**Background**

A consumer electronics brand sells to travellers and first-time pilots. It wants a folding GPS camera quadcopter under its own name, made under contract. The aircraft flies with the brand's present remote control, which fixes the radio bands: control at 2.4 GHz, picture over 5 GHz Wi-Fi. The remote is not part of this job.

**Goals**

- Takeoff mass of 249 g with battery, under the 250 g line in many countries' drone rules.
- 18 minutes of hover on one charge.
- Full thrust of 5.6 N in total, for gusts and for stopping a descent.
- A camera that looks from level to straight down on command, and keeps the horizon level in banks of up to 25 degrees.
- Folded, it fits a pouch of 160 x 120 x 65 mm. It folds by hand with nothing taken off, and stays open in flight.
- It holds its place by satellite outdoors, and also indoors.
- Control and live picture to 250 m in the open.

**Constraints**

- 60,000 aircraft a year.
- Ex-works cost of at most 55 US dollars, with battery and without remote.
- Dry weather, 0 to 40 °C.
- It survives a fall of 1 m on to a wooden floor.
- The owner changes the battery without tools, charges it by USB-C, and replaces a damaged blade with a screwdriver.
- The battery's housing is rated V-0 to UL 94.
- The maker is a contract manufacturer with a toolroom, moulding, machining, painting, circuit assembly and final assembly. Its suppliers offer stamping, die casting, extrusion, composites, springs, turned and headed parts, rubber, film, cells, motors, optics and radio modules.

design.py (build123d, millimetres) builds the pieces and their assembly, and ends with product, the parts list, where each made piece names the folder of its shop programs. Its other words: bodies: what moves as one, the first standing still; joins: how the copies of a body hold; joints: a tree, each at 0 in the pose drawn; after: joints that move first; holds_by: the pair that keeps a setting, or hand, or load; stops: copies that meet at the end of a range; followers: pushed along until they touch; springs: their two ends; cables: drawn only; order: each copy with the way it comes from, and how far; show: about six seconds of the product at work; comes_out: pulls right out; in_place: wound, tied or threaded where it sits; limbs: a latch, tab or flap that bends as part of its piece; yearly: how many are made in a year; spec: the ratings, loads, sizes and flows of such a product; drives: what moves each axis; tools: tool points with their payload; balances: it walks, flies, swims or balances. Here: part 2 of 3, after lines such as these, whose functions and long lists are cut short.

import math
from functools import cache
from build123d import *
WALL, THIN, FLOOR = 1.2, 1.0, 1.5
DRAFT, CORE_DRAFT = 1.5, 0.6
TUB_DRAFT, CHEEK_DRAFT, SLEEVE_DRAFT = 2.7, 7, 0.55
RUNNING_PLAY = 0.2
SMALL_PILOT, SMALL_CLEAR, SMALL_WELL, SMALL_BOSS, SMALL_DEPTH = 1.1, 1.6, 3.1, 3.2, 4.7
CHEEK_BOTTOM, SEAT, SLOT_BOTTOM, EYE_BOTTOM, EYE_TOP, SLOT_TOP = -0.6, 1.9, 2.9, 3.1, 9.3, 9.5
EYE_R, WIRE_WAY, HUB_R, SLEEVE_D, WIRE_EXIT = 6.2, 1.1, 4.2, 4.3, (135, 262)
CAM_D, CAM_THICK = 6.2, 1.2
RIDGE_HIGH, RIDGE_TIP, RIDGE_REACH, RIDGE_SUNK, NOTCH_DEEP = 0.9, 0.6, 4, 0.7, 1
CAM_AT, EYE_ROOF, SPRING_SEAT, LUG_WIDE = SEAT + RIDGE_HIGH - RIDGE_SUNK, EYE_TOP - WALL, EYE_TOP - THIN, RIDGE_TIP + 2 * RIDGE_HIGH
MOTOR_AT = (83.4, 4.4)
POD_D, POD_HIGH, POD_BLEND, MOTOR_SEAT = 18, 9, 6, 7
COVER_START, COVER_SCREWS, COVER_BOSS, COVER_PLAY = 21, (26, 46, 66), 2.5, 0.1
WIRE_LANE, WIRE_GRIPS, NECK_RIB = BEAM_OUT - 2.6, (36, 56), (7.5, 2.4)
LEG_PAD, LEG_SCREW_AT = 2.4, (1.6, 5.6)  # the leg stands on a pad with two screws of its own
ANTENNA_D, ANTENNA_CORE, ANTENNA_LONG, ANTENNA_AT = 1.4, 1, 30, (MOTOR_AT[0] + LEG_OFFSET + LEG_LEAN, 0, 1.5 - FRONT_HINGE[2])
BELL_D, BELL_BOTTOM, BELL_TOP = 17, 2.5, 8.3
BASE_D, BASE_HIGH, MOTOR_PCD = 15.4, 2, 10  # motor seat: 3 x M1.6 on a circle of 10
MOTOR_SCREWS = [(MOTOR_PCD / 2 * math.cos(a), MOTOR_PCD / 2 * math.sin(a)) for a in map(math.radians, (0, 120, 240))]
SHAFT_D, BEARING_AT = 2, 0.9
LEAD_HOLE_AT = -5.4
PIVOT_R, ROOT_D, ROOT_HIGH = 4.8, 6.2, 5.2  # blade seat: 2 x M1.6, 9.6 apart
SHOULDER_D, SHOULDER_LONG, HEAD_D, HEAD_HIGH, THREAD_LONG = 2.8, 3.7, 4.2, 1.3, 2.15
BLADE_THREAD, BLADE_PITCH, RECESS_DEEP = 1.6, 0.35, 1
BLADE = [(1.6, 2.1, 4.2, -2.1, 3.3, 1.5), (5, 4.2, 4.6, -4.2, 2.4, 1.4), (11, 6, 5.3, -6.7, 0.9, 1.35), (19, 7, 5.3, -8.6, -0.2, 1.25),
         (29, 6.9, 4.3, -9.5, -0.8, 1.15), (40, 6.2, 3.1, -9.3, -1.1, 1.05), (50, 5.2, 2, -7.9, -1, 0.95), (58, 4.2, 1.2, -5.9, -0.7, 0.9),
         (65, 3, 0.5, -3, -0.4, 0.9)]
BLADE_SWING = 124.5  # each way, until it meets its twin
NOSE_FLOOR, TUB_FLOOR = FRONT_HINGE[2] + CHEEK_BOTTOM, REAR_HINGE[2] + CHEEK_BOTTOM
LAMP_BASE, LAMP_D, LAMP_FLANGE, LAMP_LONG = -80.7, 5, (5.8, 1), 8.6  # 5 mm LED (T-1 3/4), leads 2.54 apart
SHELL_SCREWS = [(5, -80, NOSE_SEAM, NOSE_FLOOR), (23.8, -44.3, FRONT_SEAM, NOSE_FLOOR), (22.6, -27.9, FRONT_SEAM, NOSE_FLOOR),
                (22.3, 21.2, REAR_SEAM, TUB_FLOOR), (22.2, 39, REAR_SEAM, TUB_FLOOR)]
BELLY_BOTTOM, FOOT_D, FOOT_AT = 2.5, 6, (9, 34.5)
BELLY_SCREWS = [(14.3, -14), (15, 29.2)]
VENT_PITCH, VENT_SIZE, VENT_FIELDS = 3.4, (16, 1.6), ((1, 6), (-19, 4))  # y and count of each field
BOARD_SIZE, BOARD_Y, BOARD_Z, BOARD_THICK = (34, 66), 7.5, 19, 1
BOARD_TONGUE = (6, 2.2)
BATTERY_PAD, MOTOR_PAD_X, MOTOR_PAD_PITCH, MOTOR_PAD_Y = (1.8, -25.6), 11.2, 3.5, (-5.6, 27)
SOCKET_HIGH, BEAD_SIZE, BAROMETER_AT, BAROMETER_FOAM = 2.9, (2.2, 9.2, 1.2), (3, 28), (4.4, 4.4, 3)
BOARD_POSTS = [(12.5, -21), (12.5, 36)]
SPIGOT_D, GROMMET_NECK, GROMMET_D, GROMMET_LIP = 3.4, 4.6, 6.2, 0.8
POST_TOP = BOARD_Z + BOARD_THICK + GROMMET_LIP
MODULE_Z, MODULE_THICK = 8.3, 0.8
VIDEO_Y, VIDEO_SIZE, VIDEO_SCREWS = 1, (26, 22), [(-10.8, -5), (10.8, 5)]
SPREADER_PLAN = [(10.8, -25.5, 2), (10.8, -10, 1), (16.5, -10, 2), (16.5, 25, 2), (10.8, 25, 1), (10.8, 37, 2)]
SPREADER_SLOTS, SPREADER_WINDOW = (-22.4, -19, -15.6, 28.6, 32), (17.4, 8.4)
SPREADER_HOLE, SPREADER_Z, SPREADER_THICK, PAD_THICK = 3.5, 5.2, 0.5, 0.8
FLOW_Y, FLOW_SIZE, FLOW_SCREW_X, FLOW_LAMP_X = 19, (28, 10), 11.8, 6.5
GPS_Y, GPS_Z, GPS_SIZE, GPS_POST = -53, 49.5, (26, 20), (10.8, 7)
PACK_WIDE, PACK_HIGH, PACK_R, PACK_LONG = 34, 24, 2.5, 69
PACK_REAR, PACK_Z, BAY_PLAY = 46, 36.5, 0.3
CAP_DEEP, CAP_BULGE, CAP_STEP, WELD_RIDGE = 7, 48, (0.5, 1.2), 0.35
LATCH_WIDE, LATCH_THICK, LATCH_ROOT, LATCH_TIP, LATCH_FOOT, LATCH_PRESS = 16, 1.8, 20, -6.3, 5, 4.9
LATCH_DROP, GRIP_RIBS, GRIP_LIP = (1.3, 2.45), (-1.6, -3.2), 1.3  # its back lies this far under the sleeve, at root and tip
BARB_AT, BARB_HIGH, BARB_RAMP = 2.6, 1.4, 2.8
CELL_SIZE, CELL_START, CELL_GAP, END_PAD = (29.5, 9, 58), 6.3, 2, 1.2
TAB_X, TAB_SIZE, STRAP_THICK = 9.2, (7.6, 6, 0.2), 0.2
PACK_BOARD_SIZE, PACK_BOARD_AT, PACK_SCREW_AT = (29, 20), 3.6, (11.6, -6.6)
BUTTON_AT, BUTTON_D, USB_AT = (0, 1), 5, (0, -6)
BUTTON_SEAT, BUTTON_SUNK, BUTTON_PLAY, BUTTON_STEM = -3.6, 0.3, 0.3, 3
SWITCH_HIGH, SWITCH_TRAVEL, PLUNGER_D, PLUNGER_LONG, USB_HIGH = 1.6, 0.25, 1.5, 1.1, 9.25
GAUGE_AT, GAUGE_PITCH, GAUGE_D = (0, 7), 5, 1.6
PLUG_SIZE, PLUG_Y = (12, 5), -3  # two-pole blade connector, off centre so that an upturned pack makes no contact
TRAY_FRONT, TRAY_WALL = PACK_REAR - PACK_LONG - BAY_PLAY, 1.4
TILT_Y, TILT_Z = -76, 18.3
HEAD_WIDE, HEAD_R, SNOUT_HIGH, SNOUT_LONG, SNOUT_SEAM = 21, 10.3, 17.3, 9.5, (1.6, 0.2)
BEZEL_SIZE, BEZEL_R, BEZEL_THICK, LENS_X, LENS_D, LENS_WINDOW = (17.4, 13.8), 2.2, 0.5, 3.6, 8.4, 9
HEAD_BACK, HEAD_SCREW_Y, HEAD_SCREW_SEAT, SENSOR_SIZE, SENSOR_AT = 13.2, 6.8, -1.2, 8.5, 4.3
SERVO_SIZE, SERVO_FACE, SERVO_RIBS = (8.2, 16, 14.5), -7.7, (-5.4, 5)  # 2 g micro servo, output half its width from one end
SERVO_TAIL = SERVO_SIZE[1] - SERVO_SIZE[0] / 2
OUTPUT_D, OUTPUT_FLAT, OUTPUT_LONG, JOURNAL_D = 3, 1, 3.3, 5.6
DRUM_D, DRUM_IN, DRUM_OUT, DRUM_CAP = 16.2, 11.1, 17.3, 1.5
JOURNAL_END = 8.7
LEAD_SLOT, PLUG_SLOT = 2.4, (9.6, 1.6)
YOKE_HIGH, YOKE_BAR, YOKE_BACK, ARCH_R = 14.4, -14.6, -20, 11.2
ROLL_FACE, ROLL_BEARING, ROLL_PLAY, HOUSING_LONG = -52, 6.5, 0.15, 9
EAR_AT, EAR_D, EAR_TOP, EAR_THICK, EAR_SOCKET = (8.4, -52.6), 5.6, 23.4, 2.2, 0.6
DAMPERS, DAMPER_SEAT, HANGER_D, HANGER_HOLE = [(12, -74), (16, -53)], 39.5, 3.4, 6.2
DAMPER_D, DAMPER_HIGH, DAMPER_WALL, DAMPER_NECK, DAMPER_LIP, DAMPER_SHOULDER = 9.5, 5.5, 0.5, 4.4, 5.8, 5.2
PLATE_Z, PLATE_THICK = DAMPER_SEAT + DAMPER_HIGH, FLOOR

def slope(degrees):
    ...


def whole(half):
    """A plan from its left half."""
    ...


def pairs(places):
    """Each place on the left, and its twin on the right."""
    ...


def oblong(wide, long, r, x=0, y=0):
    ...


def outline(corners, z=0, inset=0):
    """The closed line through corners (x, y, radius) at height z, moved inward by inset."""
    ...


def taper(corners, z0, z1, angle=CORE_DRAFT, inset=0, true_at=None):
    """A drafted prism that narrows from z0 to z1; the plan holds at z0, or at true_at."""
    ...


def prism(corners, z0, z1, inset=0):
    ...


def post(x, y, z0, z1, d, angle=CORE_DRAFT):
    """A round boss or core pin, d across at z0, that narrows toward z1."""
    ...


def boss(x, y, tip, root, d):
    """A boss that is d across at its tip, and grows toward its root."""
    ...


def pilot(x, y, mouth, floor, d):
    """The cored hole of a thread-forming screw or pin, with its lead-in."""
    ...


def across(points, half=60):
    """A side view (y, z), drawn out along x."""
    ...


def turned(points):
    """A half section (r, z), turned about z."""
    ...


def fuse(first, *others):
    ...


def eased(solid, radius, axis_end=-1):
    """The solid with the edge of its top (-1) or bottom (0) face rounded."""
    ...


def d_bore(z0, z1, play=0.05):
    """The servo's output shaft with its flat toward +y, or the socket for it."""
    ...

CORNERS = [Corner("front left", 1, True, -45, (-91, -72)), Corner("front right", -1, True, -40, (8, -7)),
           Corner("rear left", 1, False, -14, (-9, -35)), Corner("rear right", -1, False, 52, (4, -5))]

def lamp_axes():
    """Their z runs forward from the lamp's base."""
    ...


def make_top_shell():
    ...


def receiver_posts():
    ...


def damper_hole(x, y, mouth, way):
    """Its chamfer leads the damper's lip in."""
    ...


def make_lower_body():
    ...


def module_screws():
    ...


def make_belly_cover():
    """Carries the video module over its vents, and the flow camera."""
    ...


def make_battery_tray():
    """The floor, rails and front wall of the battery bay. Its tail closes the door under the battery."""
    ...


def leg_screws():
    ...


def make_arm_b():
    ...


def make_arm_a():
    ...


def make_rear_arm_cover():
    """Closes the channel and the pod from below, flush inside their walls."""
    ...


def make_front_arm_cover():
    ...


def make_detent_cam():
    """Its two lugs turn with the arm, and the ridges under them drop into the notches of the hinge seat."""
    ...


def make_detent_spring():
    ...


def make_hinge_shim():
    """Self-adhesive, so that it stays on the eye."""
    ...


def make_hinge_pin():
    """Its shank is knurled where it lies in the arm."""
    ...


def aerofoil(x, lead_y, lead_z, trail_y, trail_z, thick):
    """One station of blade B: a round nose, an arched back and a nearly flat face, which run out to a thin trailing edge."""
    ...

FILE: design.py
def blade_bore():
    seat = SHOULDER_LONG - RUNNING_PLAY
    return [boss(0, 0, seat, ROOT_HIGH + 1, HEAD_D + 0.25), post(0, 0, seat + 0.1, -1, SHOULDER_D + RUNNING_PLAY, -0.5)]


def make_blade_b():
    r, waist = ROOT_D / 2, (BLADE[0][2] + BLADE[0][4]) / 2
    with BuildPart() as blade:
        add(Solid.make_loft([aerofoil(*station) for station in BLADE]))
        add(turned([(0, 0), (r - 0.05, 0), (r, waist), (r - 0.03, ROOT_HIGH - 0.2), (r - 0.23, ROOT_HIGH), (0, ROOT_HIGH)]))
        add(blade_bore(), mode=Mode.SUBTRACT)
    return blade.part


def make_blade_a():
    with BuildPart() as blade:
        add(make_blade_b().mirror(Plane.XZ))
    return blade.part


def cross_recess(span=2.4, wide=0.6):
    a, b = span / 2, wide / 2
    return [tuple(Vector(x, y).rotate(Axis.Z, 90 * k))[:2] for k in range(4) for x, y in ((a, -b), (a, b), (b, b))]


def make_blade_screw():
    """A shoulder screw: the shoulder seats on the bell, and leaves the blade free to swing."""
    top, r = SHOULDER_LONG + HEAD_HIGH, BLADE_THREAD / 2
    with BuildPart() as screw:
        with BuildSketch(Plane.XZ):
            Polygon((0, -THREAD_LONG), (r - 0.2, -THREAD_LONG), (r, 0.2 - THREAD_LONG), (r, 0), (SHOULDER_D / 2, 0), (SHOULDER_D / 2, SHOULDER_LONG),
                    (HEAD_D / 2, SHOULDER_LONG), (HEAD_D / 2, top - 0.3), (HEAD_D / 2 - 0.3, top), (0, top), align=None)
        revolve(axis=Axis.Z)
        with BuildSketch(Plane.XY.offset(top)):
            Polygon(*cross_recess(), align=None)
        extrude(amount=-RECESS_DEEP, mode=Mode.SUBTRACT)
    return screw.part


def make_motor_stator():
    """Base, bearing tube and nine wound teeth of the bought motor; its two 2 x 5 bearings are one with the tube."""
    stack, coil_top = (2.9, 5.3), 5.9
    with BuildPart() as stator:
        add(turned([(2, 0), (BASE_D / 2, 0), (BASE_D / 2, BASE_HIGH), (3.1, BASE_HIGH), (3.1, coil_top), (SHAFT_D / 2 + 0.02, coil_top),
                    (SHAFT_D / 2 + 0.02, BEARING_AT), (2, BEARING_AT)]))
        with BuildSketch(Plane.XY.offset(stack[0])):
            with PolarLocations(4.8, 9):
                Rectangle(3.8, 1)
            with PolarLocations(6.55, 9):
                Rectangle(0.5, 3.4)
        extrude(amount=stack[1] - stack[0])
        coil = Plane.YZ * prism(oblong(2.3, 3.5, 0.9, y=sum(stack) / 2), 3.5, 6.2)
        add([Rot(0, 0, 40 * k) * coil for k in range(9)])
        add([post(x, y, -1, BASE_HIGH + 0.1, 1.6, 0) for x, y in MOTOR_SCREWS], mode=Mode.SUBTRACT)
        add(prism(oblong(3.4, 4, 1, LEAD_HOLE_AT), -1, BASE_HIGH + 0.1), mode=Mode.SUBTRACT)
    return stator.part


def make_motor_bell():
    """Bell with four windows and two blade threads, twelve magnets, shaft and clip of the bought motor."""
    r, roof = BELL_D / 2, BELL_TOP - 2
    with BuildPart() as bell:
        add(turned([(0, 0), (SHAFT_D / 2, 0), (SHAFT_D / 2, 0.4), (1.7, 0.4), (1.7, 0.85), (SHAFT_D / 2, 0.85), (SHAFT_D / 2, 5.95), (1.6, 5.95), (1.6, roof),
                    (r - 0.5, roof),
                    (r - 0.5, BELL_BOTTOM), (r, BELL_BOTTOM), (r, BELL_TOP - 0.4), (r - 0.4, BELL_TOP), (SHAFT_D / 2 + 0.2, BELL_TOP),
                    (SHAFT_D / 2, BELL_TOP - 0.2), (SHAFT_D / 2 - 0.2, BELL_TOP), (0, BELL_TOP)]))
        with BuildSketch(Plane.XY.offset(BELL_BOTTOM + 0.2)), PolarLocations(r - 0.9, 12):
            Rectangle(1, 3)
        extrude(amount=3)
        with BuildSketch(Plane.XY.offset(roof)):
            with Locations(*[Rot(0, 0, turn) for turn in (60, 120, 240, 300)]):
                add(Face(outline([(2.2, 0, 1.1), (6.9, -2.9, 1.1), (7.5, 0, 6), (6.9, 2.9, 1.1)])))
            with PolarLocations(PIVOT_R, 2):
                Circle(BLADE_THREAD / 2)
        extrude(amount=BELL_TOP - roof, mode=Mode.SUBTRACT)
        add([post(x, 0, BELL_TOP, BELL_TOP - BLADE_PITCH, BLADE_THREAD + 0.15, 0) for x in (PIVOT_R, -PIVOT_R)], mode=Mode.SUBTRACT)
    return bell.part


# ---------------------------------------------------------------- Camera


def head_skin(way, inset):
    """The front (1) or rear (-1) half of the camera head: a barrel about the tilt axis, with a snout in front whose lip stands on a seam."""
    def level(z, high, r):
        return outline(oblong(HEAD_WIDE - 2 * z * slope(1), high, r), way * z, inset if z else inset - 0.001)
    if way < 0:
        angles, deep, r = map(math.radians, (0, 12, 24, 36, 48, 58, 64)), (HEAD_BACK - inset) / math.sin(math.radians(64)), HEAD_R - inset
        return Solid.make_loft([level(deep * math.sin(a), 2 * (r * math.cos(a) + inset) + 0.9 * a * a - 0.4 * a, 3.2 - a) for a in angles])
    rim = SNOUT_LONG - max(SNOUT_SEAM[0], BEZEL_THICK + inset)
    body = Solid.make_loft([level(z * rim, high, 3.2) for z, high in ((0, 2 * HEAD_R), (0.2, 20.1), (0.4, 19.2), (0.6, 18.3), (0.8, 17.7), (1, SNOUT_HIGH))])
    if inset:
        return body
    return fuse(body, eased(taper(oblong(HEAD_WIDE - 2 * rim * slope(1), SNOUT_HIGH, 3.2), rim, SNOUT_LONG, 3, SNOUT_SEAM[1]), 1))


def journal_bore():
    return Plane.YZ * post(0, 0, -HEAD_WIDE / 2 - 1, HEAD_WIDE / 2 + 1, JOURNAL_D + RUNNING_PLAY, 0)


def thrust_collars(way):
    """Half rings that leave the head little end play between the drums."""
    ring = turned([(0, 0.1 - DRUM_IN), (JOURNAL_D / 2 + THIN, 0.2 - DRUM_IN), (JOURNAL_D / 2 + THIN, DRUM_IN - 0.2), (0, DRUM_IN - 0.1)])
    return (Plane.YZ * ring) & prism(oblong(30, 30, 0), 0, way * 10)


def servo_ribs():
    """Two pairs of ribs, between which the tilt servo is glued."""
    half = SERVO_SIZE[0] / 2 + 0.02
    ribs = [taper(oblong(WALL + 0.1, 7, 0, x, side * (half + 3.5)), -HEAD_BACK, 0, 0.5, true_at=-SERVO_TAIL) for x in SERVO_RIBS for side in (1, -1)]
    return [(rib & head_skin(-1, THIN / 2)).solid() for rib in ribs]


def head_screws():
    return [(-1, side * HEAD_SCREW_Y) for side in (1, -1)]


def head_boss(x, y, tip, root, d):
    """A boss that runs into the head's wall."""
    return taper(oblong(d, d + 6, d / 2 - 0.05, x, y + math.copysign(3, y)), tip, root, -CORE_DRAFT)


def make_camera_front():
    seat = SNOUT_LONG - BEZEL_THICK
    with BuildPart() as shell:
        add(head_skin(1, 0))
        add(thrust_collars(1))
        add([head_skin(1, WALL), journal_bore()], mode=Mode.SUBTRACT)
        # A low frame finds the camera module, and two bosses take the screws
        add(taper(oblong(SENSOR_SIZE + 2.1, SENSOR_SIZE + 2.1, 0, LENS_X), seat - 0.5, seat - WALL - 1.2) & head_skin(1, THIN / 2))
        add(prism(oblong(SENSOR_SIZE + 0.1, SENSOR_SIZE + 0.1, 0, LENS_X), SENSOR_AT, seat - WALL), mode=Mode.SUBTRACT)
        for x, y in head_screws():
            add((head_boss(x, y, -1, seat, SMALL_BOSS) & head_skin(1, THIN / 2)).solid())
            add(pilot(x, y, 0, SMALL_DEPTH, SMALL_PILOT), mode=Mode.SUBTRACT)
        add(prism(oblong(*BEZEL_SIZE, BEZEL_R), seat, SNOUT_LONG + 1, -0.1), mode=Mode.SUBTRACT)
        add(post(LENS_X, 0, SNOUT_LONG, seat - WALL - 0.1, LENS_WINDOW, 3), mode=Mode.SUBTRACT)
    return shell.part


def head_wells(grow=0):
    return [boss(x, y, HEAD_SCREW_SEAT + grow, -HEAD_BACK - 1, SMALL_WELL + 2 * grow) for x, y in head_screws()]


def make_camera_back():
    """It holds the tilt servo, tail first."""
    with BuildPart() as shell:
        add(head_skin(-1, 0))
        add(thrust_collars(-1))
        add([head_skin(-1, WALL), journal_bore()], mode=Mode.SUBTRACT)
        add(servo_ribs())
        for x, y in head_screws():
            add((head_boss(x, y, 0.5, -HEAD_BACK, SMALL_WELL + 1.9) & head_skin(-1, THIN / 2)).solid())
            add(post(x, y, HEAD_SCREW_SEAT - 1, 1, SMALL_CLEAR, 0), mode=Mode.SUBTRACT)
        add(head_wells(), mode=Mode.SUBTRACT)
    return shell.part


def make_camera_bezel():
    with BuildPart() as bezel:
        with BuildSketch():
            RectangleRounded(*BEZEL_SIZE, BEZEL_R)
            with Locations((LENS_X, 0)):
                Circle(LENS_D / 2, mode=Mode.SUBTRACT)
        extrude(amount=BEZEL_THICK)
    return bezel.part


def make_camera_module():
    """Sensor and 60 degree lens in one square holder, whose shoulder is glued behind the window. A wider lens would show the front rotors."""
    shoulder, front = SNOUT_LONG - BEZEL_THICK - WALL, SNOUT_LONG - BEZEL_THICK - 0.2
    with BuildPart() as module:
        with BuildSketch(Plane.XY.offset(SENSOR_AT)):
            RectangleRounded(SENSOR_SIZE, SENSOR_SIZE, 0.3)
        extrude(amount=shoulder - SENSOR_AT)
        add(turned([(0, shoulder), (4, shoulder), (4, front), (3, front), (1.4, front - 0.7), (0.8, front - 0.35), (0, front - 0.25)]))
    return module.part


def servo_plan():
    wide, long, _ = SERVO_SIZE
    return oblong(wide, long, 0.8, y=(long - wide) / 2)


def make_servo_case():
    """The output stands on z = 0; gears and motor lie toward +y."""
    with BuildPart() as case:
        with BuildSketch():
            add(Face(outline(servo_plan())))
        extrude(amount=SERVO_SIZE[2], dir=(0, 0, -1))
        chamfer(case.faces().sort_by(Axis.Z)[-1].edges(), 0.4)
        Cylinder(OUTPUT_D / 2 + 0.03, 8, mode=Mode.SUBTRACT)
    return case.part


def make_servo_output():
    with BuildPart() as output:
        add([post(0, 0, -4, 0.1, OUTPUT_D, 0), d_bore(0, OUTPUT_LONG, 0)])
        add(post(0, 0, OUTPUT_LONG - 3, OUTPUT_LONG, 1.6, 0), mode=Mode.SUBTRACT)
    return output.part


def yoke_gap():
    """The room of the head between the yoke's arms."""
    return taper(oblong(2 * DRUM_IN, 60, 0), YOKE_BAR, 30, -CORE_DRAFT, true_at=0)


def drum_pocket(side):
    """A drum's hollow, and the keyed hole for its cap's journal. On the left a slot across the hole passes the camera's plug."""
    hole = post(0, 0, DRUM_IN - 0.4, DRUM_OUT, JOURNAL_D + 0.1, 0) - prism(oblong(LEAD_SLOT - 0.1, 3, 0, y=-OUTPUT_D / 2 - 1.8), 0, DRUM_OUT)
    if side > 0:
        hole += prism(oblong(*PLUG_SLOT, 0.5), DRUM_IN - 0.4, DRUM_OUT)
    return Plane((0, 0, 0), x_dir=(0, side, 0), z_dir=(side, 0, 0)) * fuse(post(0, 0, DRUM_OUT + 1, DRUM_IN + WALL, DRUM_D - 2 * THIN, CORE_DRAFT), hole.solid())


def yoke_recess():
    return boss(0, 0, TILT_Y - ROLL_FACE + OUTPUT_LONG + THIN, YOKE_BAR + 1, 3.4)


def make_yoke():
    half, hub_end = DRUM_OUT - 0.3, TILT_Y - ROLL_FACE + 0.1
    def frame(inset, back):
        bar = taper(oblong(2 * half, YOKE_HIGH, 1.4), 0, back, 1 if not inset else -CORE_DRAFT, inset + (0.45 if inset else 0))
        arch = post(0, 0, YOKE_BAR - inset, back, 2 * (ARCH_R - inset) - (0.3 if inset else 0),
                    1 if not inset else -CORE_DRAFT) & prism(oblong(40, 20, 0, y=10 + 4), 0, back)
        return fuse(bar, arch.solid())
    with BuildPart() as yoke:
        add(frame(0, YOKE_BACK))
        add(Plane.YZ * post(0, 0, -DRUM_OUT, DRUM_OUT, DRUM_D, 0))
        add(yoke_gap(), mode=Mode.SUBTRACT)
        # Hollow from behind: the leads run through the left arm
        add(frame(THIN + 0.1, YOKE_BACK - 1) - taper(oblong(2 * (DRUM_IN + WALL), 60, 0), 1, YOKE_BAR - THIN, CORE_DRAFT, true_at=0), mode=Mode.SUBTRACT)
        bevel = [(DRUM_IN, YOKE_BACK), (19, YOKE_BACK + 7.5), (19, YOKE_BACK - 1), (DRUM_IN, YOKE_BACK - 1)]
        add([Rot(90, 0, 0) * prism([(side * x, z, 0) for x, z in bevel], -10, 10) for side in (1, -1)], mode=Mode.SUBTRACT)
        add([drum_pocket(1), drum_pocket(-1)], mode=Mode.SUBTRACT)
        add(across([(0, DRUM_D / 2 - 0.12), (0.3, DRUM_D / 2 + 0.1), (-0.3, DRUM_D / 2 + 0.1)]), mode=Mode.SUBTRACT)  # the seam along the drums
        # The hub is the roll journal, and takes the servo's shaft
        add(boss(0, 0, hub_end, YOKE_BAR - THIN / 2, JOURNAL_D))
        add([d_bore(hub_end, hub_end - 0.1 + OUTPUT_LONG), yoke_recess(), post(0, 0, hub_end, YOKE_BAR, 1.8, 0)], mode=Mode.SUBTRACT)
    return yoke.part


def make_drum_cap():
    """Closes a drum and is the head's journal: on the right it takes the servo's shaft, on the left the leads."""
    tip, r = DRUM_OUT - JOURNAL_END, DRUM_D / 2
    with BuildPart() as cap:
        add(turned([(0, -DRUM_CAP), (r - 1, -DRUM_CAP), (r, -0.4), (r, 0), (r - THIN - 0.05, 0), (r - THIN - 0.05, 0.9), (r - THIN - 0.35, 1.2),
                    (r - 2 * THIN, 1.2), (r - 2 * THIN, -0.3), (0, -0.3)]))
        add(post(0, 0, -0.4, tip, JOURNAL_D + 0.08, 0.5))
        add([d_bore(tip, -0.3, 0.06), taper(oblong(LEAD_SLOT, 3, 0, y=-OUTPUT_D / 2 - 0.5), -0.3, tip + 1, -0.5)], mode=Mode.SUBTRACT)
    return cap.part


def ear_holes():
    """The sockets of the plate's hangers and the holes of their screws, in the housing's frame."""
    hole = turned([(0, -EAR_THICK - 0.1), (SMALL_CLEAR / 2, -EAR_THICK - 0.1), (SMALL_CLEAR / 2, -EAR_SOCKET), (HANGER_D / 2 + 0.05, -EAR_SOCKET),
                   (HANGER_D / 2 + 0.2, 0.1), (0, 0.1)])
    return [Pos(x, EAR_TOP - TILT_Z, ROLL_FACE - y) * Rot(-90, 0, 0) * hole for x, y in pairs([EAR_AT])]


def servo_pocket():
    return taper(servo_plan(), 0, -HOUSING_LONG - 1, -0.5, -0.03)


def make_roll_housing():
    """A socket for the roll servo behind a closed bearing for the yoke's hub. z runs forward from the servo's face, y up."""
    middle = ROLL_FACE - EAR_AT[1]
    with BuildPart() as housing:
        add([taper(servo_plan(), middle, -HOUSING_LONG, 0.5, -WALL), prism(servo_plan(), middle, WALL, -WALL)])
        add(post(0, 0, WALL / 2, ROLL_BEARING, JOURNAL_D + 2.6))
        with BuildSketch(Plane.XZ.offset(TILT_Z - EAR_TOP)), Locations((0, middle)):
            SlotCenterToCenter(2 * EAR_AT[0], EAR_D)
        extrude(amount=EAR_THICK)
        bore = boss(0, 0, -0.1, ROLL_BEARING + 0.1, JOURNAL_D + ROLL_PLAY)
        add([servo_pocket(), bore, post(0, 0, ROLL_BEARING + 0.1, ROLL_BEARING - 0.3, JOURNAL_D + 0.9, 45), *ear_holes()], mode=Mode.SUBTRACT)
    return housing.part


def make_damper_plate():
    """It stands on the four dampers inside the nose. Its two hangers reach down through the floor, and the gimbal is screwed to them."""
    (x0, y0), (x1, y1), wide, fork, foot = *DAMPERS, DAMPER_NECK + 2.4, -66, EAR_TOP - EAR_SOCKET
    with BuildPart() as plate:
        with BuildSketch(Plane.XY.offset(PLATE_Z)):
            for start, end in (((0, fork), (x0, y0)), ((0, fork), (-x0, y0)), ((0, fork), (0, y1)), ((-x1, y1), (x1, y1))):
                SlotCenterPoint(tuple((Vector(start) + Vector(end)) / 2)[:2], end, wide)
        extrude(amount=PLATE_THICK)
        ribs = [oblong(2 * EAR_AT[0], WALL, 0, y=EAR_AT[1]), oblong(WALL, EAR_AT[1] - fork + 2, 0, y=(EAR_AT[1] + fork - 2) / 2)]
        add([taper(rib, PLATE_Z + 0.5, PLATE_Z - 3) for rib in ribs])
        for x, y in pairs([EAR_AT]):
            add(boss(x, y, foot, PLATE_Z + 0.5, HANGER_D))
            add(pilot(x, y, foot, foot + SMALL_DEPTH, SMALL_PILOT), mode=Mode.SUBTRACT)
        add([damper_hole(x, y, PLATE_Z, 1) for x, y in pairs(DAMPERS)], mode=Mode.SUBTRACT)
    return plate.part

def make_damper():
    """A hollow ball of soft silicone (Shore 25 A) with a neck and a lip at each end, 0.26 N/mm; z = 0 is its middle."""
    half, neck, lip, shoulder, r = DAMPER_HIGH / 2, DAMPER_NECK / 2, DAMPER_LIP / 2, DAMPER_SHOULDER / 2, DAMPER_D / 2
    bore, end = neck - DAMPER_WALL - 0.05, half + FLOOR + 1.2
    with BuildPart() as damper:
        with BuildSketch(Plane.XZ):
            with BuildLine():
                for way in (1, -1):
                    Polyline(*((x, way * z) for x, z in ((shoulder, half), (neck, half), (neck, half + FLOOR), (lip, half + FLOOR), (lip, half + FLOOR + 0.4),
                                                         (neck - 0.1, end), (bore, end), (bore, half - 0.2), (shoulder - 0.15, half - DAMPER_WALL))))
                ThreePointArc((shoulder, half), (r, 0), (shoulder, -half))
                ThreePointArc((shoulder - 0.15, half - DAMPER_WALL), (r - DAMPER_WALL - 0.02, 0), (shoulder - 0.15, DAMPER_WALL - half))
            make_face()
        revolve(axis=Axis.Z)
    return damper.part


# ---------------------------------------------------------------- Battery


def pack_plan():
    return oblong(PACK_WIDE, PACK_HIGH, PACK_R)


def latch_back(z):
    """y of the latch's upper face."""
    return -PACK_HIGH / 2 - LATCH_DROP[0] - (LATCH_DROP[1] - LATCH_DROP[0]) * (LATCH_ROOT - z) / (LATCH_ROOT - LATCH_TIP)


def latch_wide(side_view):
    """A side view (y, z), drawn out to the latch's drafted sides."""
    return across(side_view, LATCH_WIDE) & Plane.XZ * taper(oblong(LATCH_WIDE, 90, 0), PACK_HIGH / 2 - THIN, PACK_HIGH + 10, 1, true_at=PACK_HIGH / 2)


def latch_gap():
    """The room between sleeve and latch, which opens toward the tail."""
    bottom, far = -PACK_HIGH / 2, LATCH_TIP - 20
    return latch_wide([(bottom - 0.2, LATCH_ROOT), (latch_back(LATCH_ROOT), LATCH_ROOT), (latch_back(far), far), (bottom, far), (bottom, 0)])


def make_battery_case():
    """A closed sleeve. The barb under its latch drops behind the catch in the tray's tail."""
    def under(z, proud=0):
        return latch_back(z) - LATCH_THICK - proud, z
    wall, foot = THIN / 2 - PACK_HIGH / 2, LATCH_ROOT + LATCH_FOOT
    lip = [under(LATCH_TIP, GRIP_LIP - 0.3), under(LATCH_TIP + 0.3, GRIP_LIP), under(LATCH_TIP + 1, GRIP_LIP), under(LATCH_TIP + 1.3)]
    ribs = [point for z in sorted(GRIP_RIBS) for point in (under(z - 0.5), under(z, 0.5), under(z + 0.5))]
    barb = [under(BARB_AT), under(BARB_AT, BARB_HIGH), under(BARB_AT + 0.4, BARB_HIGH), under(BARB_AT + BARB_RAMP)]
    latch = [(wall, foot), (wall, 0), (latch_back(0), 0), (latch_back(LATCH_TIP), LATCH_TIP), *lip, *ribs, *barb, under(LATCH_ROOT + 1.5)]
    with BuildPart() as case:
        add(eased(taper(pack_plan(), 0, PACK_LONG, SLEEVE_DRAFT), 0.8))
        add(latch_wide(latch))
        add([taper(pack_plan(), -1, PACK_LONG - THIN, SLEEVE_DRAFT, THIN, true_at=0), latch_gap()], mode=Mode.SUBTRACT)
        add(taper(oblong(*PLUG_SIZE, 0.5, y=PLUG_Y), PACK_LONG - THIN - 0.1, PACK_LONG + 1, -CORE_DRAFT), mode=Mode.SUBTRACT)  # window of the connector
    return case.part


def cap_skin(inset):
    """The cap bulges across the tail, and its face stands on a low step."""
    def bulge(behind):
        return Plane.XZ * post(0, CAP_BULGE - CAP_DEEP, -20, 20, 2 * (CAP_BULGE - behind), 0)
    side = taper(pack_plan(), 4 * inset, -CAP_DEEP - 1, 2.5, inset, true_at=0)
    if inset:
        return (side & bulge(inset)).solid()
    face = taper(pack_plan(), -1, -CAP_DEEP - 1, 2.5, CAP_STEP[0], true_at=0) & bulge(0)
    return fuse(eased((side & bulge(CAP_STEP[1])).solid(), 0.3, 0), eased(face.solid(), 0.6, 0))


def cap_hollow(grow=0):
    return taper(pack_plan(), 3, -CAP_DEEP, CORE_DRAFT, THIN + WALL + 0.05 - grow, true_at=0) & cap_skin(WALL - grow)


def gauge_places():
    return [(GAUGE_AT[0] + (k - 1.5) * GAUGE_PITCH, GAUGE_AT[1]) for k in range(4)]


def cap_openings():
    """Power button, four charge lamps and the USB-C socket (8.94 x 3.16 shell)."""
    inner, outer = -3, -CAP_DEEP - 1
    lamps = [boss(x, y, inner, outer, GAUGE_D + 0.05) for x, y in gauge_places()]
    return [taper(oblong(9.4, 3.7, 1.8, *USB_AT), inner, outer, -CORE_DRAFT), boss(*BUTTON_AT, inner, outer, BUTTON_D + RUNNING_PLAY), *lamps]


def weld_ridge():
    """The energy director on the cap's rim, as it is moulded: the weld melts it into the sleeve."""
    flank = 40
    foot = WELD_RIDGE * slope(flank) + 0.02
    return taper(pack_plan(), -0.1, WELD_RIDGE, flank, THIN / 2 - foot, true_at=0) - taper(pack_plan(), -0.2, WELD_RIDGE + 0.1, -flank, THIN / 2 + foot, true_at=0)


def make_battery_cap():
    board = PACK_BOARD_AT - BOARD_THICK
    with BuildPart() as cap:
        add(cap_skin(0))
        add([taper(pack_plan(), -0.8, 1.8, 1, THIN + 0.06, true_at=0), weld_ridge()])  # the lip finds the sleeve
        add(cap_hollow(), mode=Mode.SUBTRACT)
        add(boss(*BUTTON_AT, BUTTON_SEAT, WALL / 2 - CAP_DEEP, BUTTON_D + RUNNING_PLAY + 2 * THIN))  # guide and seat of the button
        add(cap_openings(), mode=Mode.SUBTRACT)
        for x, y in pairs([PACK_SCREW_AT]):
            add((boss(x, y, board, -CAP_DEEP, SMALL_BOSS) & cap_skin(THIN / 2).fuse(post(x, y, 0, board, 6, 0))).solid())
            add(pilot(x, y, board, board - SMALL_DEPTH, SMALL_PILOT), mode=Mode.SUBTRACT)
    return cap.part


def cap_inside(x):
    """z of the cap's inner face."""
    return CAP_BULGE - CAP_DEEP - math.sqrt((CAP_BULGE - WALL) ** 2 - x * x)


def make_power_button():
    """Its face lies under the cap's, its flange is trapped behind the guide, and its stem stands just off the board's switch."""
    r, face, switch = BUTTON_D / 2, BUTTON_SUNK - CAP_DEEP, PACK_BOARD_AT - BOARD_THICK - SWITCH_HIGH - BUTTON_PLAY
    with BuildPart() as button:
        add(turned([(0, face), (r - 0.3, face), (r, face + 0.3), (r, BUTTON_SEAT), (r + 0.7, BUTTON_SEAT), (r + 0.7, BUTTON_SEAT + THIN),
                    (BUTTON_STEM / 2 + 0.1, BUTTON_SEAT + THIN), (BUTTON_STEM / 2, switch), (0, switch)]))
    return button.part


def make_power_switch():
    with BuildPart() as switch:
        Box(3, 2.5, SWITCH_HIGH - 0.4, align=(Align.CENTER, Align.CENTER, Align.MIN))
        add(post(0, 0, SWITCH_HIGH - PLUNGER_LONG - SWITCH_TRAVEL, SWITCH_HIGH, PLUNGER_D + 0.06, 0), mode=Mode.SUBTRACT)
    return switch.part


def make_switch_plunger():
    with BuildPart() as plunger:
        add(post(0, 0, SWITCH_HIGH - PLUNGER_LONG, SWITCH_HIGH, PLUNGER_D, 0))
    return plunger.part


def make_charging_socket():
    """An upright USB-C receptacle: shell 8.34 x 2.56 inside and 6.2 deep, tongue 6.69 x 0.7."""
    with BuildPart() as socket:
        with BuildSketch():
            SlotOverall(8.94, 3.16)
        extrude(amount=USB_HIGH)
        with BuildSketch(Plane.XY.offset(USB_HIGH)):
            SlotOverall(8.34, 2.56)
        extrude(amount=-6.2, mode=Mode.SUBTRACT)
        Box(6.69, 0.7, USB_HIGH - 1.75, align=(Align.CENTER, Align.CENTER, Align.MIN))
    return socket.part


def guide_back():
    return cap_inside(gauge_places()[-1][0] + GAUGE_D) + THIN


def make_light_guide():
    """Four pipes on one bar lead the charge lamps to the cap's face."""
    places = gauge_places()
    back = guide_back()
    with BuildPart() as guide:
        add(prism(oblong(3 * GAUGE_PITCH + 3.2, 3, 1, *GAUGE_AT), -CAP_DEEP, back) & cap_skin(WALL))
        for x, y in places:
            add([post(x, y, back - 0.5, cap_inside(x) - WALL, GAUGE_D), post(x, y, back - 0.5, PACK_BOARD_AT - BOARD_THICK - 1.3, GAUGE_D + 0.3)])
    return guide.part


def make_battery_board():
    with BuildPart() as board:
        with BuildSketch():
            RectangleRounded(*PACK_BOARD_SIZE, 1.5)
            with Locations(*pairs([PACK_SCREW_AT])):
                Circle(SMALL_CLEAR / 2, mode=Mode.SUBTRACT)
        extrude(amount=BOARD_THICK)
    return board.part


def make_cell():
    """Its two tabs are folded flat on its end, plus at +x."""
    wide, thick, long = CELL_SIZE
    with BuildPart() as cell:
        with BuildSketch():
            RectangleRounded(wide, thick, 2)
        extrude(amount=long)
        fillet(cell.edges().group_by(Axis.Z)[0] + cell.edges().group_by(Axis.Z)[-1], 0.8)
        with Locations(*pairs([(TAB_X, 0)])):
            Box(*TAB_SIZE, align=(Align.CENTER, Align.CENTER, Align.MAX))
    return cell.part


def make_cell_strap():
    """Joins the upper cell's minus tab to the lower cell's plus tab: 1.4 mm2 of copper, 0.05 W at 18 A."""
    with BuildPart() as strap:
        Box(7, CELL_SIZE[1] + CELL_GAP + 5, STRAP_THICK, align=(Align.CENTER, Align.CENTER, Align.MAX))
    return strap.part


def blades_of_plug():
    """Two blades with pointed ends."""
    plans = [oblong(0.8, 3, 0, x) for x, in pairs([BATTERY_PAD[:1]])]
    return [fuse(prism(plan, -2.6, 0.5), taper(plan, -2.6, -3.2, 25)) for plan in plans]


def slots_of_socket():
    """Two sprung contacts behind funnels."""
    plans = [oblong(0.84, 3.4, 0, x) for x, in pairs([BATTERY_PAD[:1]])]
    return [fuse(prism(plan, -3.3, 0), taper(plan, -0.8, 0.1, -35)) for plan in plans]


def make_battery_socket():
    """z = 0 is the mating face, flush with the sleeve's end."""
    with BuildPart() as socket:
        add([prism(oblong(*PLUG_SIZE, 0.5), -THIN, 0, 0.02), prism(oblong(*PLUG_SIZE, 0.5), CELL_START + CELL_SIZE[2] + END_PAD - PACK_LONG, -THIN, -1)])
        add(slots_of_socket(), mode=Mode.SUBTRACT)
    return socket.part


def make_battery_plug():
    """Its two flanges take the tray's front wall between them; its blades reach into the socket."""
    wide, high = PLUG_SIZE
    with BuildPart() as plug:
        add([prism(oblong(wide, high, 0), 0, 4), prism(oblong(wide + 3, high, 0), 0, BAY_PLAY), prism(oblong(wide + 3, high, 0), BAY_PLAY + TRAY_WALL, 4),
             *blades_of_plug()])
    return plug.part


# ---------------------------------------------------------------- Boards, modules and small parts


def make_main_board():
    """Its parts hang toward the belly, where their plugs are reached."""
    with BuildPart() as board:
        with BuildSketch():
            half, front, rear = BOARD_SIZE[0] / 2, BOARD_Y - BOARD_SIZE[1] / 2, BOARD_Y + BOARD_SIZE[1] / 2
            add(Face(outline(whole([(BOARD_TONGUE[0], front - BOARD_TONGUE[1], 1), (BOARD_TONGUE[0], front, 1), (half, front, 3), (half, rear, 3)]))))
            with Locations(*pairs(BOARD_POSTS)):
                Circle(GROMMET_NECK / 2, mode=Mode.SUBTRACT)
        extrude(amount=BOARD_THICK)
    return board.part


def make_grommet():
    bore, neck, lip = SPIGOT_D / 2, GROMMET_NECK / 2, GROMMET_D / 2
    with BuildPart() as grommet:
        add(turned([(bore, -GROMMET_LIP), (lip, -GROMMET_LIP), (lip, 0), (neck, 0), (neck, BOARD_THICK), (lip, BOARD_THICK), (lip, BOARD_THICK + GROMMET_LIP),
                    (bore, BOARD_THICK + GROMMET_LIP)]))
    return grommet.part


def make_lead_bead():
    """Silicone over a motor's three solder joints, so that they take no bending."""
    wide, long, high = BEAD_SIZE
    with BuildPart() as bead:
        with BuildSketch():
            SlotOverall(long, wide, rotation=90)
            with GridLocations(1, MOTOR_PAD_PITCH, 1, 3):
                Circle(0.5, mode=Mode.SUBTRACT)
        extrude(amount=high)
    return bead.part


def make_barometer_foam():
    """Keeps draughts and light off the barometer."""
    with BuildPart() as foam:
        Box(*BAROMETER_FOAM, align=(Align.CENTER, Align.CENTER, Align.MIN))
        Box(2.8, 2.8, 2.2, mode=Mode.SUBTRACT)
    return foam.part


def module_board(size, holes):
    return prism(oblong(*size, 1.5), 0, MODULE_THICK) - [post(x, y, -1, 2, SMALL_CLEAR, 0) for x, y in holes]


def make_video_module():
    """Encoder and 5 GHz Wi-Fi radio under a shield below, sockets above. The remote control does the recording."""
    with BuildPart() as module:
        add(module_board(VIDEO_SIZE, VIDEO_SCREWS))
        add(prism(oblong(16, 18, 0.5), SPREADER_Z + SPREADER_THICK + PAD_THICK - MODULE_Z, 0))
        add([prism(oblong(9, 3, 0, 0, -9), 0, 2.4), prism(oblong(6, 3, 0, 4, -3.5), 0, 2.4), post(8, -8, 0, 2, 2, 0)])
    return module.part


def make_heat_spreader():
    """Black, 29 cm2 on its two faces, with air on both. It lies on two ribs, located by the modules' bosses."""
    with BuildPart() as plate:
        with BuildSketch():
            add(Face(outline(whole(SPREADER_PLAN))))
            with Locations(*module_screws()):
                Circle(SPREADER_HOLE / 2, mode=Mode.SUBTRACT)
            with Locations(*((0, y) for y in SPREADER_SLOTS)):
                RectangleRounded(*VENT_SIZE, 0.7, mode=Mode.SUBTRACT)
            with Locations((0, FLOW_Y)):
                RectangleRounded(*SPREADER_WINDOW, 1, mode=Mode.SUBTRACT)
        extrude(amount=SPREADER_THICK)
    return plate.part


def make_thermal_pad():
    with BuildPart() as pad:
        Box(15, 17, PAD_THICK, align=(Align.CENTER, Align.CENTER, Align.MIN))
    return pad.part


def make_cell_pad():
    """Soft foam between the two cells. With the sleeve's play it leaves them 2.2 to swell."""
    with BuildPart() as pad:
        Box(CELL_SIZE[0] - 8, CELL_GAP, CELL_SIZE[2] - 12)
    return pad.part


def make_cell_end_pad():
    """Foam tape on both ends of the cells, which keeps them off the socket's contacts and the board."""
    with BuildPart() as pad:
        Box(2 * TAB_X - TAB_SIZE[0] - 0.8, 16, END_PAD, align=(Align.CENTER, Align.CENTER, Align.MIN))
    return pad.part


def make_flow_camera():
    """The optical-flow lens and two landing lamps look down through the belly."""
    down = BELLY_BOTTOM + 0.3 - MODULE_Z
    with BuildPart() as module:
        add(module_board(FLOW_SIZE, pairs([(FLOW_SCREW_X, 0)])))
        add([prism(oblong(7.5, 7.5, 0.5), -2.5, 0), post(0, 0, 0, down, 6, 0), *(post(x, 0, 0, down, 3, 0) for x in (FLOW_LAMP_X, -FLOW_LAMP_X))])
        add(prism(oblong(6, 3, 0, -3.5, 3), 0, 2.4))
    return module.part


def make_satellite_receiver():
    """Ceramic patch above; receiver and compass under a shield below."""
    with BuildPart() as module:
        add(module_board(GPS_SIZE, [(x, y - GPS_Y) for x, y in receiver_posts()]))
        add([prism(oblong(18, 18, 2), 0, MODULE_THICK + 4), post(0, 1.5, 0, MODULE_THICK + 4.6, 2, 0), prism(oblong(14, 11, 0.5, y=-2), -2, 0),
             prism(oblong(8, 3.5, 0, y=8), -2.6, 0)])
    return module.part


def make_antenna():
    """A whip, with the ferrule of its lead above: a quarter wave long at 2.4 GHz, a half wave at 5."""
    with BuildPart() as whip:
        Cylinder(ANTENNA_CORE / 2, ANTENNA_LONG, align=(Align.CENTER, Align.CENTER, Align.MIN))
        with Locations((0, 0, ANTENNA_LONG)):
            Cylinder(ANTENNA_D / 2, 4, align=(Align.CENTER, Align.CENTER, Align.MAX))
    return whip.part


def make_nose_lamp():
    """z = 0 is the back of its flange."""
    r, flange = LAMP_D / 2, LAMP_FLANGE[0] / 2
    with BuildPart() as lamp:
        with BuildSketch(Plane.XZ):
            with BuildLine():
                Polyline((0, LAMP_LONG), (0, 0), (flange, 0), (flange, LAMP_FLANGE[1]), (r, LAMP_FLANGE[1]), (r, LAMP_LONG - r))
                RadiusArc((r, LAMP_LONG - r), (0, LAMP_LONG), -r)
            make_face()
        revolve(axis=Axis.Z)
        with GridLocations(2.54, 1, 2, 1):
            Box(0.5, 0.5, 4, align=(Align.CENTER, Align.CENTER, Align.MAX))
    return lamp.part


def make_foot():
    with BuildPart() as foot:
        Cone(FOOT_D / 2 - 0.5, FOOT_D / 2, BELLY_BOTTOM, align=(Align.CENTER, Align.CENTER, Align.MAX))
    return foot.part


def pan_screw(d, length, head, high, point):
    with BuildPart() as screw:
        with BuildSketch(Plane.XZ):
            Polygon((0, -length), (d / 2 - point[0], -length), (d / 2, point[1] - length), (d / 2, 0), (head / 2, 0), (head / 2, high * 0.5),
                    (head * 0.33, high), (0, high), align=None)
        revolve(axis=Axis.Z)
        with BuildSketch(Plane.XY.offset(high)):
            Polygon(*cross_recess(d * 1.05, d * 0.25), align=None)
        extrude(amount=-high * 0.6, mode=Mode.SUBTRACT)
    return screw.part


def make_body_screw():
    return pan_screw(1.7, 6, 3.2, 1.41, (0.7, 1.36))


def make_small_screw():
    return pan_screw(1.4, 5, 2.7, 1.16, (0.55, 1.12))


def make_motor_screw():
    return pan_screw(1.6, 3, 3.2, 1.3, (0.2, 0.2))


# ---------------------------------------------------------------- Places

FORWARD, UPSIDE_DOWN = Rot(90, 0, 0), Rot(180, 0, 0)
GIMBAL = Pos(0, TILT_Y, TILT_Z) * FORWARD
PACK = Pos(0, PACK_REAR, PACK_Z) * FORWARD
SWITCH = PACK * Pos(*BUTTON_AT, PACK_BOARD_AT - BOARD_THICK) * UPSIDE_DOWN
TILT_SERVO = GIMBAL * Location(Plane((SERVO_FACE, 0, 0), x_dir=(0, -1, 0), z_dir=(-1, 0, 0)))
ROLL_SERVO = Pos(0, ROLL_FACE, TILT_Z) * FORWARD
DRUMS = [GIMBAL * Location(Plane((side * DRUM_OUT, 0, 0), x_dir=(0, -side, 0), z_dir=(-side, 0, 0))) for side in (1, -1)]
HAND_A, HAND_B = ([c for c in CORNERS if c.hand == hand] for hand in (-1, 1))
# Screws by what they fasten
BODY_SCREWS = {"tray": [Pos(x, y, POST_TOP + WALL) for x, y in pairs(BOARD_POSTS)],
               "shell": [Pos(x, y, seam - WALL) * UPSIDE_DOWN for x, y, seam, _ in pairs(SHELL_SCREWS)],
               "belly": [Pos(x, y, TUB_FLOOR - WALL) * UPSIDE_DOWN for x, y in pairs(BELLY_SCREWS)]}
SMALL_SCREWS = {**{c.name: [c.beam * Pos(at, 0, COVER_BOSS - THIN) * UPSIDE_DOWN for at in COVER_SCREWS]
                   + [c.beam * Pos(MOTOR_AT[0] + x, y, LEG_PAD - WALL) * UPSIDE_DOWN for x, y in leg_screws() if c.front] for c in CORNERS},
                "receiver": [Pos(x, y, GPS_Z + MODULE_THICK) for x, y in receiver_posts()],
                "modules": [Pos(x, y, MODULE_Z + MODULE_THICK) for x, y in module_screws()],
                "head": [GIMBAL * Pos(x, y, HEAD_SCREW_SEAT) * UPSIDE_DOWN for x, y in head_screws()],
                "gimbal": [Pos(x, y, EAR_TOP - EAR_THICK) * UPSIDE_DOWN for x, y in pairs([EAR_AT])],
                "battery": [PACK * Pos(x, y, PACK_BOARD_AT) for x, y in pairs([PACK_SCREW_AT])]}
MACHINE_SCREWS = {**{c.name: [c.motor * Pos(x, y, -WALL) * UPSIDE_DOWN for x, y in MOTOR_SCREWS] for c in CORNERS},
                  "roll": [ROLL_SERVO * Pos(0, 0, OUTPUT_LONG + THIN)]}
BEADS = [Pos(c.side * MOTOR_PAD_X, MOTOR_PAD_Y[not c.front], BOARD_Z + BOARD_THICK) for c in CORNERS]


def copies(piece, places):
    return [place * piece for place in places]


def all_of(screws):
    return [place for places in screws.values() for place in places]


if __name__ == "__main__":
    assembly = Compound(children=[
        Location() * make_lower_body(),  # Lower body-1
        Location() * make_top_shell(),  # Top shell-1
        Location() * make_belly_cover(),  # Belly cover-1
        Location() * make_battery_tray(),  # Battery tray-1
        Pos(0, 0, BOARD_Z + BOARD_THICK) * Rot(0, 180, 0) * make_main_board(),  # Main board-1
        *copies(make_grommet(), [Pos(x, y, BOARD_Z) for x, y in pairs(BOARD_POSTS)]),  # Grommet
        *copies(make_lead_bead(), BEADS),  # Lead bead
        Pos(*BAROMETER_AT, BOARD_Z) * UPSIDE_DOWN * make_barometer_foam(),  # Barometer foam-1
        PACK * Pos(0, PLUG_Y, PACK_LONG) * make_battery_plug(),  # Battery plug-1
        Pos(0, GPS_Y, GPS_Z) * make_satellite_receiver(),  # Satellite receiver-1
        Pos(0, VIDEO_Y, MODULE_Z) * make_video_module(),  # Video module-1
        Pos(0, 0, SPREADER_Z) * make_heat_spreader(),  # Heat spreader-1
        Pos(0, VIDEO_Y, SPREADER_Z + SPREADER_THICK) * make_thermal_pad(),  # Thermal pad-1
        Pos(0, FLOW_Y, MODULE_Z) * make_flow_camera(),  # Flow camera-1
        *copies(make_nose_lamp(), lamp_axes()),  # Nose lamp
        *copies(make_foot(), [Pos(x, y, BELLY_BOTTOM) for x, y in pairs([FOOT_AT])]),  # Foot
        *copies(make_arm_a(), [c.arm for c in HAND_A]),  # Arm A
        *copies(make_arm_b(), [c.arm for c in HAND_B]),  # Arm B
        *copies(make_front_arm_cover(), [c.beam for c in CORNERS if c.front]),  # Front arm cover
        *copies(make_rear_arm_cover(), [c.beam for c in CORNERS if not c.front]),  # Rear arm cover
        *copies(make_antenna(), [c.beam * Pos(ANTENNA_AT) for c in CORNERS if c.front]),  # Antenna
        *copies(make_hinge_pin(), [c.arm for c in CORNERS]),  # Hinge pin
        *copies(make_detent_cam(), [c.arm * Pos(0, 0, CAM_AT) for c in CORNERS]),  # Detent cam
        *copies(make_detent_spring(), [c.arm * Pos(0, 0, CAM_AT + CAM_THICK) for c in CORNERS]),  # Detent spring
        *copies(make_hinge_shim(), [c.arm * Pos(0, 0, EYE_TOP) for c in CORNERS]),  # Hinge shim
        *copies(make_motor_stator(), [c.motor for c in CORNERS]),  # Motor stator
        *copies(make_motor_bell(), [c.rotor for c in CORNERS]),  # Motor bell
        *copies(make_blade_a(), [place for c in HAND_A for place in c.blades]),  # Blade A
        *copies(make_blade_b(), [place for c in HAND_B for place in c.blades]),  # Blade B
        *copies(make_blade_screw(), [place for c in CORNERS for place in c.pivots]),  # Blade screw
        GIMBAL * make_camera_front(),  # Camera front-1
        GIMBAL * make_camera_back(),  # Camera back-1
        GIMBAL * Pos(0, 0, SNOUT_LONG - BEZEL_THICK) * make_camera_bezel(),  # Camera bezel-1
        GIMBAL * Pos(LENS_X, 0) * make_camera_module(),  # Camera module-1
        GIMBAL * make_yoke(),  # Yoke-1
        *copies(make_drum_cap(), DRUMS),  # Drum cap
        *copies(make_servo_case(), [TILT_SERVO * Rot(0, 0, 180), ROLL_SERVO]),  # Servo case
        *copies(make_servo_output(), [TILT_SERVO, ROLL_SERVO]),  # Servo output
        ROLL_SERVO * make_roll_housing(),  # Roll housing-1
        Location() * make_damper_plate(),  # Damper plate-1
        *copies(make_damper(), [Pos(x, y, DAMPER_SEAT + DAMPER_HIGH / 2) for x, y in pairs(DAMPERS)]),  # Damper
        PACK * make_battery_case(),  # Battery case-1
        PACK * make_battery_cap(),  # Battery cap-1
        PACK * Pos(0, 0, PACK_BOARD_AT) * Rot(0, 180, 0) * make_battery_board(),  # Battery board-1
        PACK * Pos(*BUTTON_AT) * make_power_button(),  # Power button-1
        SWITCH * make_power_switch(),  # Power switch-1
        SWITCH * make_switch_plunger(),  # Switch plunger-1
        PACK * Pos(*USB_AT, PACK_BOARD_AT - BOARD_THICK) * UPSIDE_DOWN * make_charging_socket(),  # Charging socket-1
        PACK * make_light_guide(),  # Light guide-1
        PACK * Pos(0, PLUG_Y, PACK_LONG) * make_battery_socket(),  # Battery socket-1
        *copies(make_cell(), [PACK * Rot(0, 0, turn) * Pos(0, (CELL_SIZE[1] + CELL_GAP) / 2, CELL_START) for turn in (0, 180)]),  # Cell
        PACK * Pos(-TAB_X, 0, CELL_START - TAB_SIZE[2]) * make_cell_strap(),  # Cell strap-1
        PACK * Pos(0, 0, CELL_START + CELL_SIZE[2] / 2) * make_cell_pad(),  # Cell pad-1
        *copies(make_cell_end_pad(), [PACK * Pos(0, 0, z) for z in (CELL_START + CELL_SIZE[2], CELL_START - END_PAD)]),  # Cell end pad
        *copies(make_body_screw(), all_of(BODY_SCREWS)),  # Body screw
        *copies(make_small_screw(), all_of(SMALL_SCREWS)),  # Small screw
        *copies(make_motor_screw(), all_of(MACHINE_SCREWS)),  # Motor screw
    ])


# ---------------------------------------------------------------- Product

GREY, BLACK = "#494b56 plastic", "#17181c plastic"
UP, DOWN, AHEAD, BEHIND, LEFT, RIGHT = [0, 0, 1], [0, 0, -1], [0, -1, 0], [0, 1, 0], [1, 0, 0], [-1, 0, 0]
SERVO_WIRES = ("brown", "red", "orange")
MOTOR = "brushless outrunner motor 1503, 2750 rpm/V, 7.4 V, 3 A continuous, 5.5 A peak"
TACT = "tact switch 3 x 2.5 SMD, 50 mA, 3.5 N"
SERVO = "micro servo 2 g, 16 x 8.2 x 14.5, 5 V, 0.2 kg cm, 120 degrees of travel"


def made(name, material, finish, **more):
    return {name: {"folder": name.lower().replace(" ", "_"), "material": material, "finish": finish, **more}}


def named(piece, count):
    return [f"{piece}-{k + 1}" for k in range(count)]


def screws_of(piece, screws, key):
    keys = [name for name, places in screws.items() for _ in places]
    return [f"{piece}-{k + 1}" for k, name in enumerate(keys) if name == key]


def female(d, pitch, x, y, z0, z1):
    return {"male": False, "d": d, "pitch": pitch, "from": [x, y, z0], "to": [x, y, z1]}


def put(what, way=None, travel=30):
    step = {"put": [what] if isinstance(what, str) else what}
    return step | {"from": way, "travel": travel} if way else step


def parts_of(c):
    """The names of a corner's copies."""
    k, letter = CORNERS.index(c) + 1, "A" if c.hand < 0 else "B"
    n = (HAND_A if c.hand < 0 else HAND_B).index(c) + 1
    names = {key: f"{piece}-{k}" for key, piece in (("cam", "Detent cam"), ("spring", "Detent spring"), ("pin", "Hinge pin"), ("shim", "Hinge shim"),
                                                    ("stator", "Motor stator"), ("bell", "Motor bell"))}
    return names | {"arm": f"Arm {letter}-{n}", "cover": f"{'Front' if c.front else 'Rear'} arm cover-{(k - 1) % 2 + 1}",
                    "antenna": [f"Antenna-{k}"] * c.front, "blades": [f"Blade {letter}-{2 * n - 1}", f"Blade {letter}-{2 * n}"],
                    "pivots": [f"Blade screw-{2 * k - 1}", f"Blade screw-{2 * k}"],
                    "cover screws": screws_of("Small screw", SMALL_SCREWS, c.name), "motor screws": screws_of("Motor screw", MACHINE_SCREWS, c.name)}


def stowed(c, turns=0):
    """Rotor and blades as they lie for folding: both blades along the arm, splayed 10 degrees from the body."""
    wrap = lambda a: (a + 180) % 360 - 180
    turn = (c.heading - c.spin) % 180 - 90
    moves = {f"{c.name} rotor": c.hand * turn + 360 * turns}
    for k, swing in enumerate(c.swings):
        moves[f"{c.name} blade {k + 1}"] = wrap(c.heading + 180 - c.hand * 10 - c.spin - turn - 180 * k) - swing
    return moves


def before_folding(c):
    """The rear arm folds first, since the front leg passes over its place."""
    rear = CORNERS[CORNERS.index(c) % 2 + 2]
    return stowed(rear) | {f"{rear.name} fold": rear.fold} | stowed(c) if c.front else stowed(c)


def corner_bodies(c):
    p = parts_of(c)
    return {f"{c.name} arm": [p["arm"], p["cover"], p["stator"], p["spring"], p["pin"], p["shim"], *p["antenna"], *p["cover screws"], *p["motor screws"]],
            f"{c.name} cam": [p["cam"]], f"{c.name} rotor": [p["bell"], *p["pivots"]], **{f"{c.name} blade {k + 1}": [blade] for k, blade in enumerate(p["blades"])}}


def swing_of(c, k):
    return [way * BLADE_SWING - c.swings[k] for way in (-1, 1)]


def corner_joints(c):
    arm, rotor = f"{c.name} arm", f"{c.name} rotor"
    return [{"name": f"{c.name} fold", "type": "hinge", "on": "frame", "moves": arm, "at": c.spot(0, 0, EYE_BOTTOM + 3), "axis": [0, 0, -c.hand],
             "range": [0, c.fold],
             "after": before_folding(c), "lifted": True, "holds_by": [parts_of(c)["cam"], "Lower body-1"]},
            {"name": f"{c.name} cam", "type": "slide", "on": arm, "moves": f"{c.name} cam", "at": c.spot(0, 0, CAM_AT + CAM_THICK / 2), "axis": UP,
             "range": [0, RIDGE_SUNK + 0.1]},
            {"name": rotor, "type": "hinge", "on": arm, "moves": rotor, "at": c.spot(*MOTOR_AT, MOTOR_SEAT + 4), "axis": [0, 0, c.hand]},
            *({"name": f"{c.name} blade {k + 1}", "type": "hinge", "on": rotor, "moves": f"{c.name} blade {k + 1}",
               "at": tuple((pivot * Pos(0, 0, 2)).position), "axis": UP,
               "range": swing_of(c, k), "after": {f"{c.name} blade {2 - k}": -c.swings[1 - k]}, "holds_by": "load"}  # spinning pulls them straight
              for k, pivot in enumerate(c.pivots))]


def arm_group(c):
    p = parts_of(c)
    return {"group": f"{c.name} arm", "steps": [put(p["arm"]), put([p["stator"], p["bell"]], UP), put(p["motor screws"], DOWN),
                                                put(f"@{c.name} leg" if c.front else p["cover"], DOWN), put(p["cover screws"], DOWN),
                                                put(p["spring"], DOWN), put(p["cam"], DOWN), put(p["pin"], DOWN), put(p["shim"], UP)]}


def locked_screws(c):
    """Every screw in a motor carries thread-locker, which lets go under a driver."""
    p = parts_of(c)
    return [[screw, p["bell"], "glue"] for screw in p["pivots"]] + [[screw, p["stator"], "glue"] for screw in p["motor screws"]]


def cable(d, colour, *points):
    return {"d": d, "finish": f"{colour} rubber", "through": [[body, list(at), list(Vector(way).normalized())] for body, at, way in points]}


def ribbon(colours, across_it, *points, d=0.5):
    """Thin wires side by side."""
    shifts = [Vector(across_it) * ((k - (len(colours) - 1) / 2) * (d + 0.05)) for k in range(len(colours))]
    return [cable(d, colour, *((body, tuple(shift + at), way) for body, at, way in points)) for colour, shift in zip(colours, shifts)]


def local(body, place, at, way, flip=1):
    """A cable's point given in a piece's own frame; flip mirrors it in y."""
    at, way = (at[0], flip * at[1], at[2]), (way[0], flip * way[1], way[2])
    return body, tuple((place * Pos(at)).position), tuple((place * Pos(way)).position - place.position)


def fixed(side, *points):
    """A cable's points on the frame, given for the left side."""
    return [("frame", (side * x, y, z), (side * i, j, k)) for (x, y, z), (i, j, k) in points]

def through_arm(c, z, *start):
    """Along the channel's outer lane and round the hub, as far as the eye is closed."""
    r = HUB_R + WIRE_WAY / 2
    round_hub = [((r * math.cos(a), r * math.sin(a), z), (-math.sin(a), math.cos(a), 0)) for a in map(math.radians, (45, 95, WIRE_EXIT[0]))]
    points = [*start, ((COVER_SCREWS[-1], WIRE_LANE, z), (-1, 0, 0)), ((COVER_START, WIRE_LANE, z), (-1, 0, 0)), ((*NECK_RIB, z), (-1, 0, 0)), *round_hub]
    return [local(f"{c.name} arm", c.arm, at, way, c.hand) for at, way in points]


def slack_loop(c, z):
    """Folding winds 10 mm more round the hub; this loop has 15 or more to give."""
    if c.front:
        return [((14.5, -37.5, z), (-0.8, -0.6, 0)), ((9, -42.2, z), (-1, -0.4, 0)), ((4, -39.5, z), BEHIND), ((7.9, -32.5, z), (0.4, 1, 0))]
    return [((13.4, 31.6, z + 2.3), (-1, 0.2, 0)), ((6.6, 28, z + 1), (-0.4, -1, 0)), ((4.6, 20, z), AHEAD), ((8, 14, z), (1, -0.7, 0))]
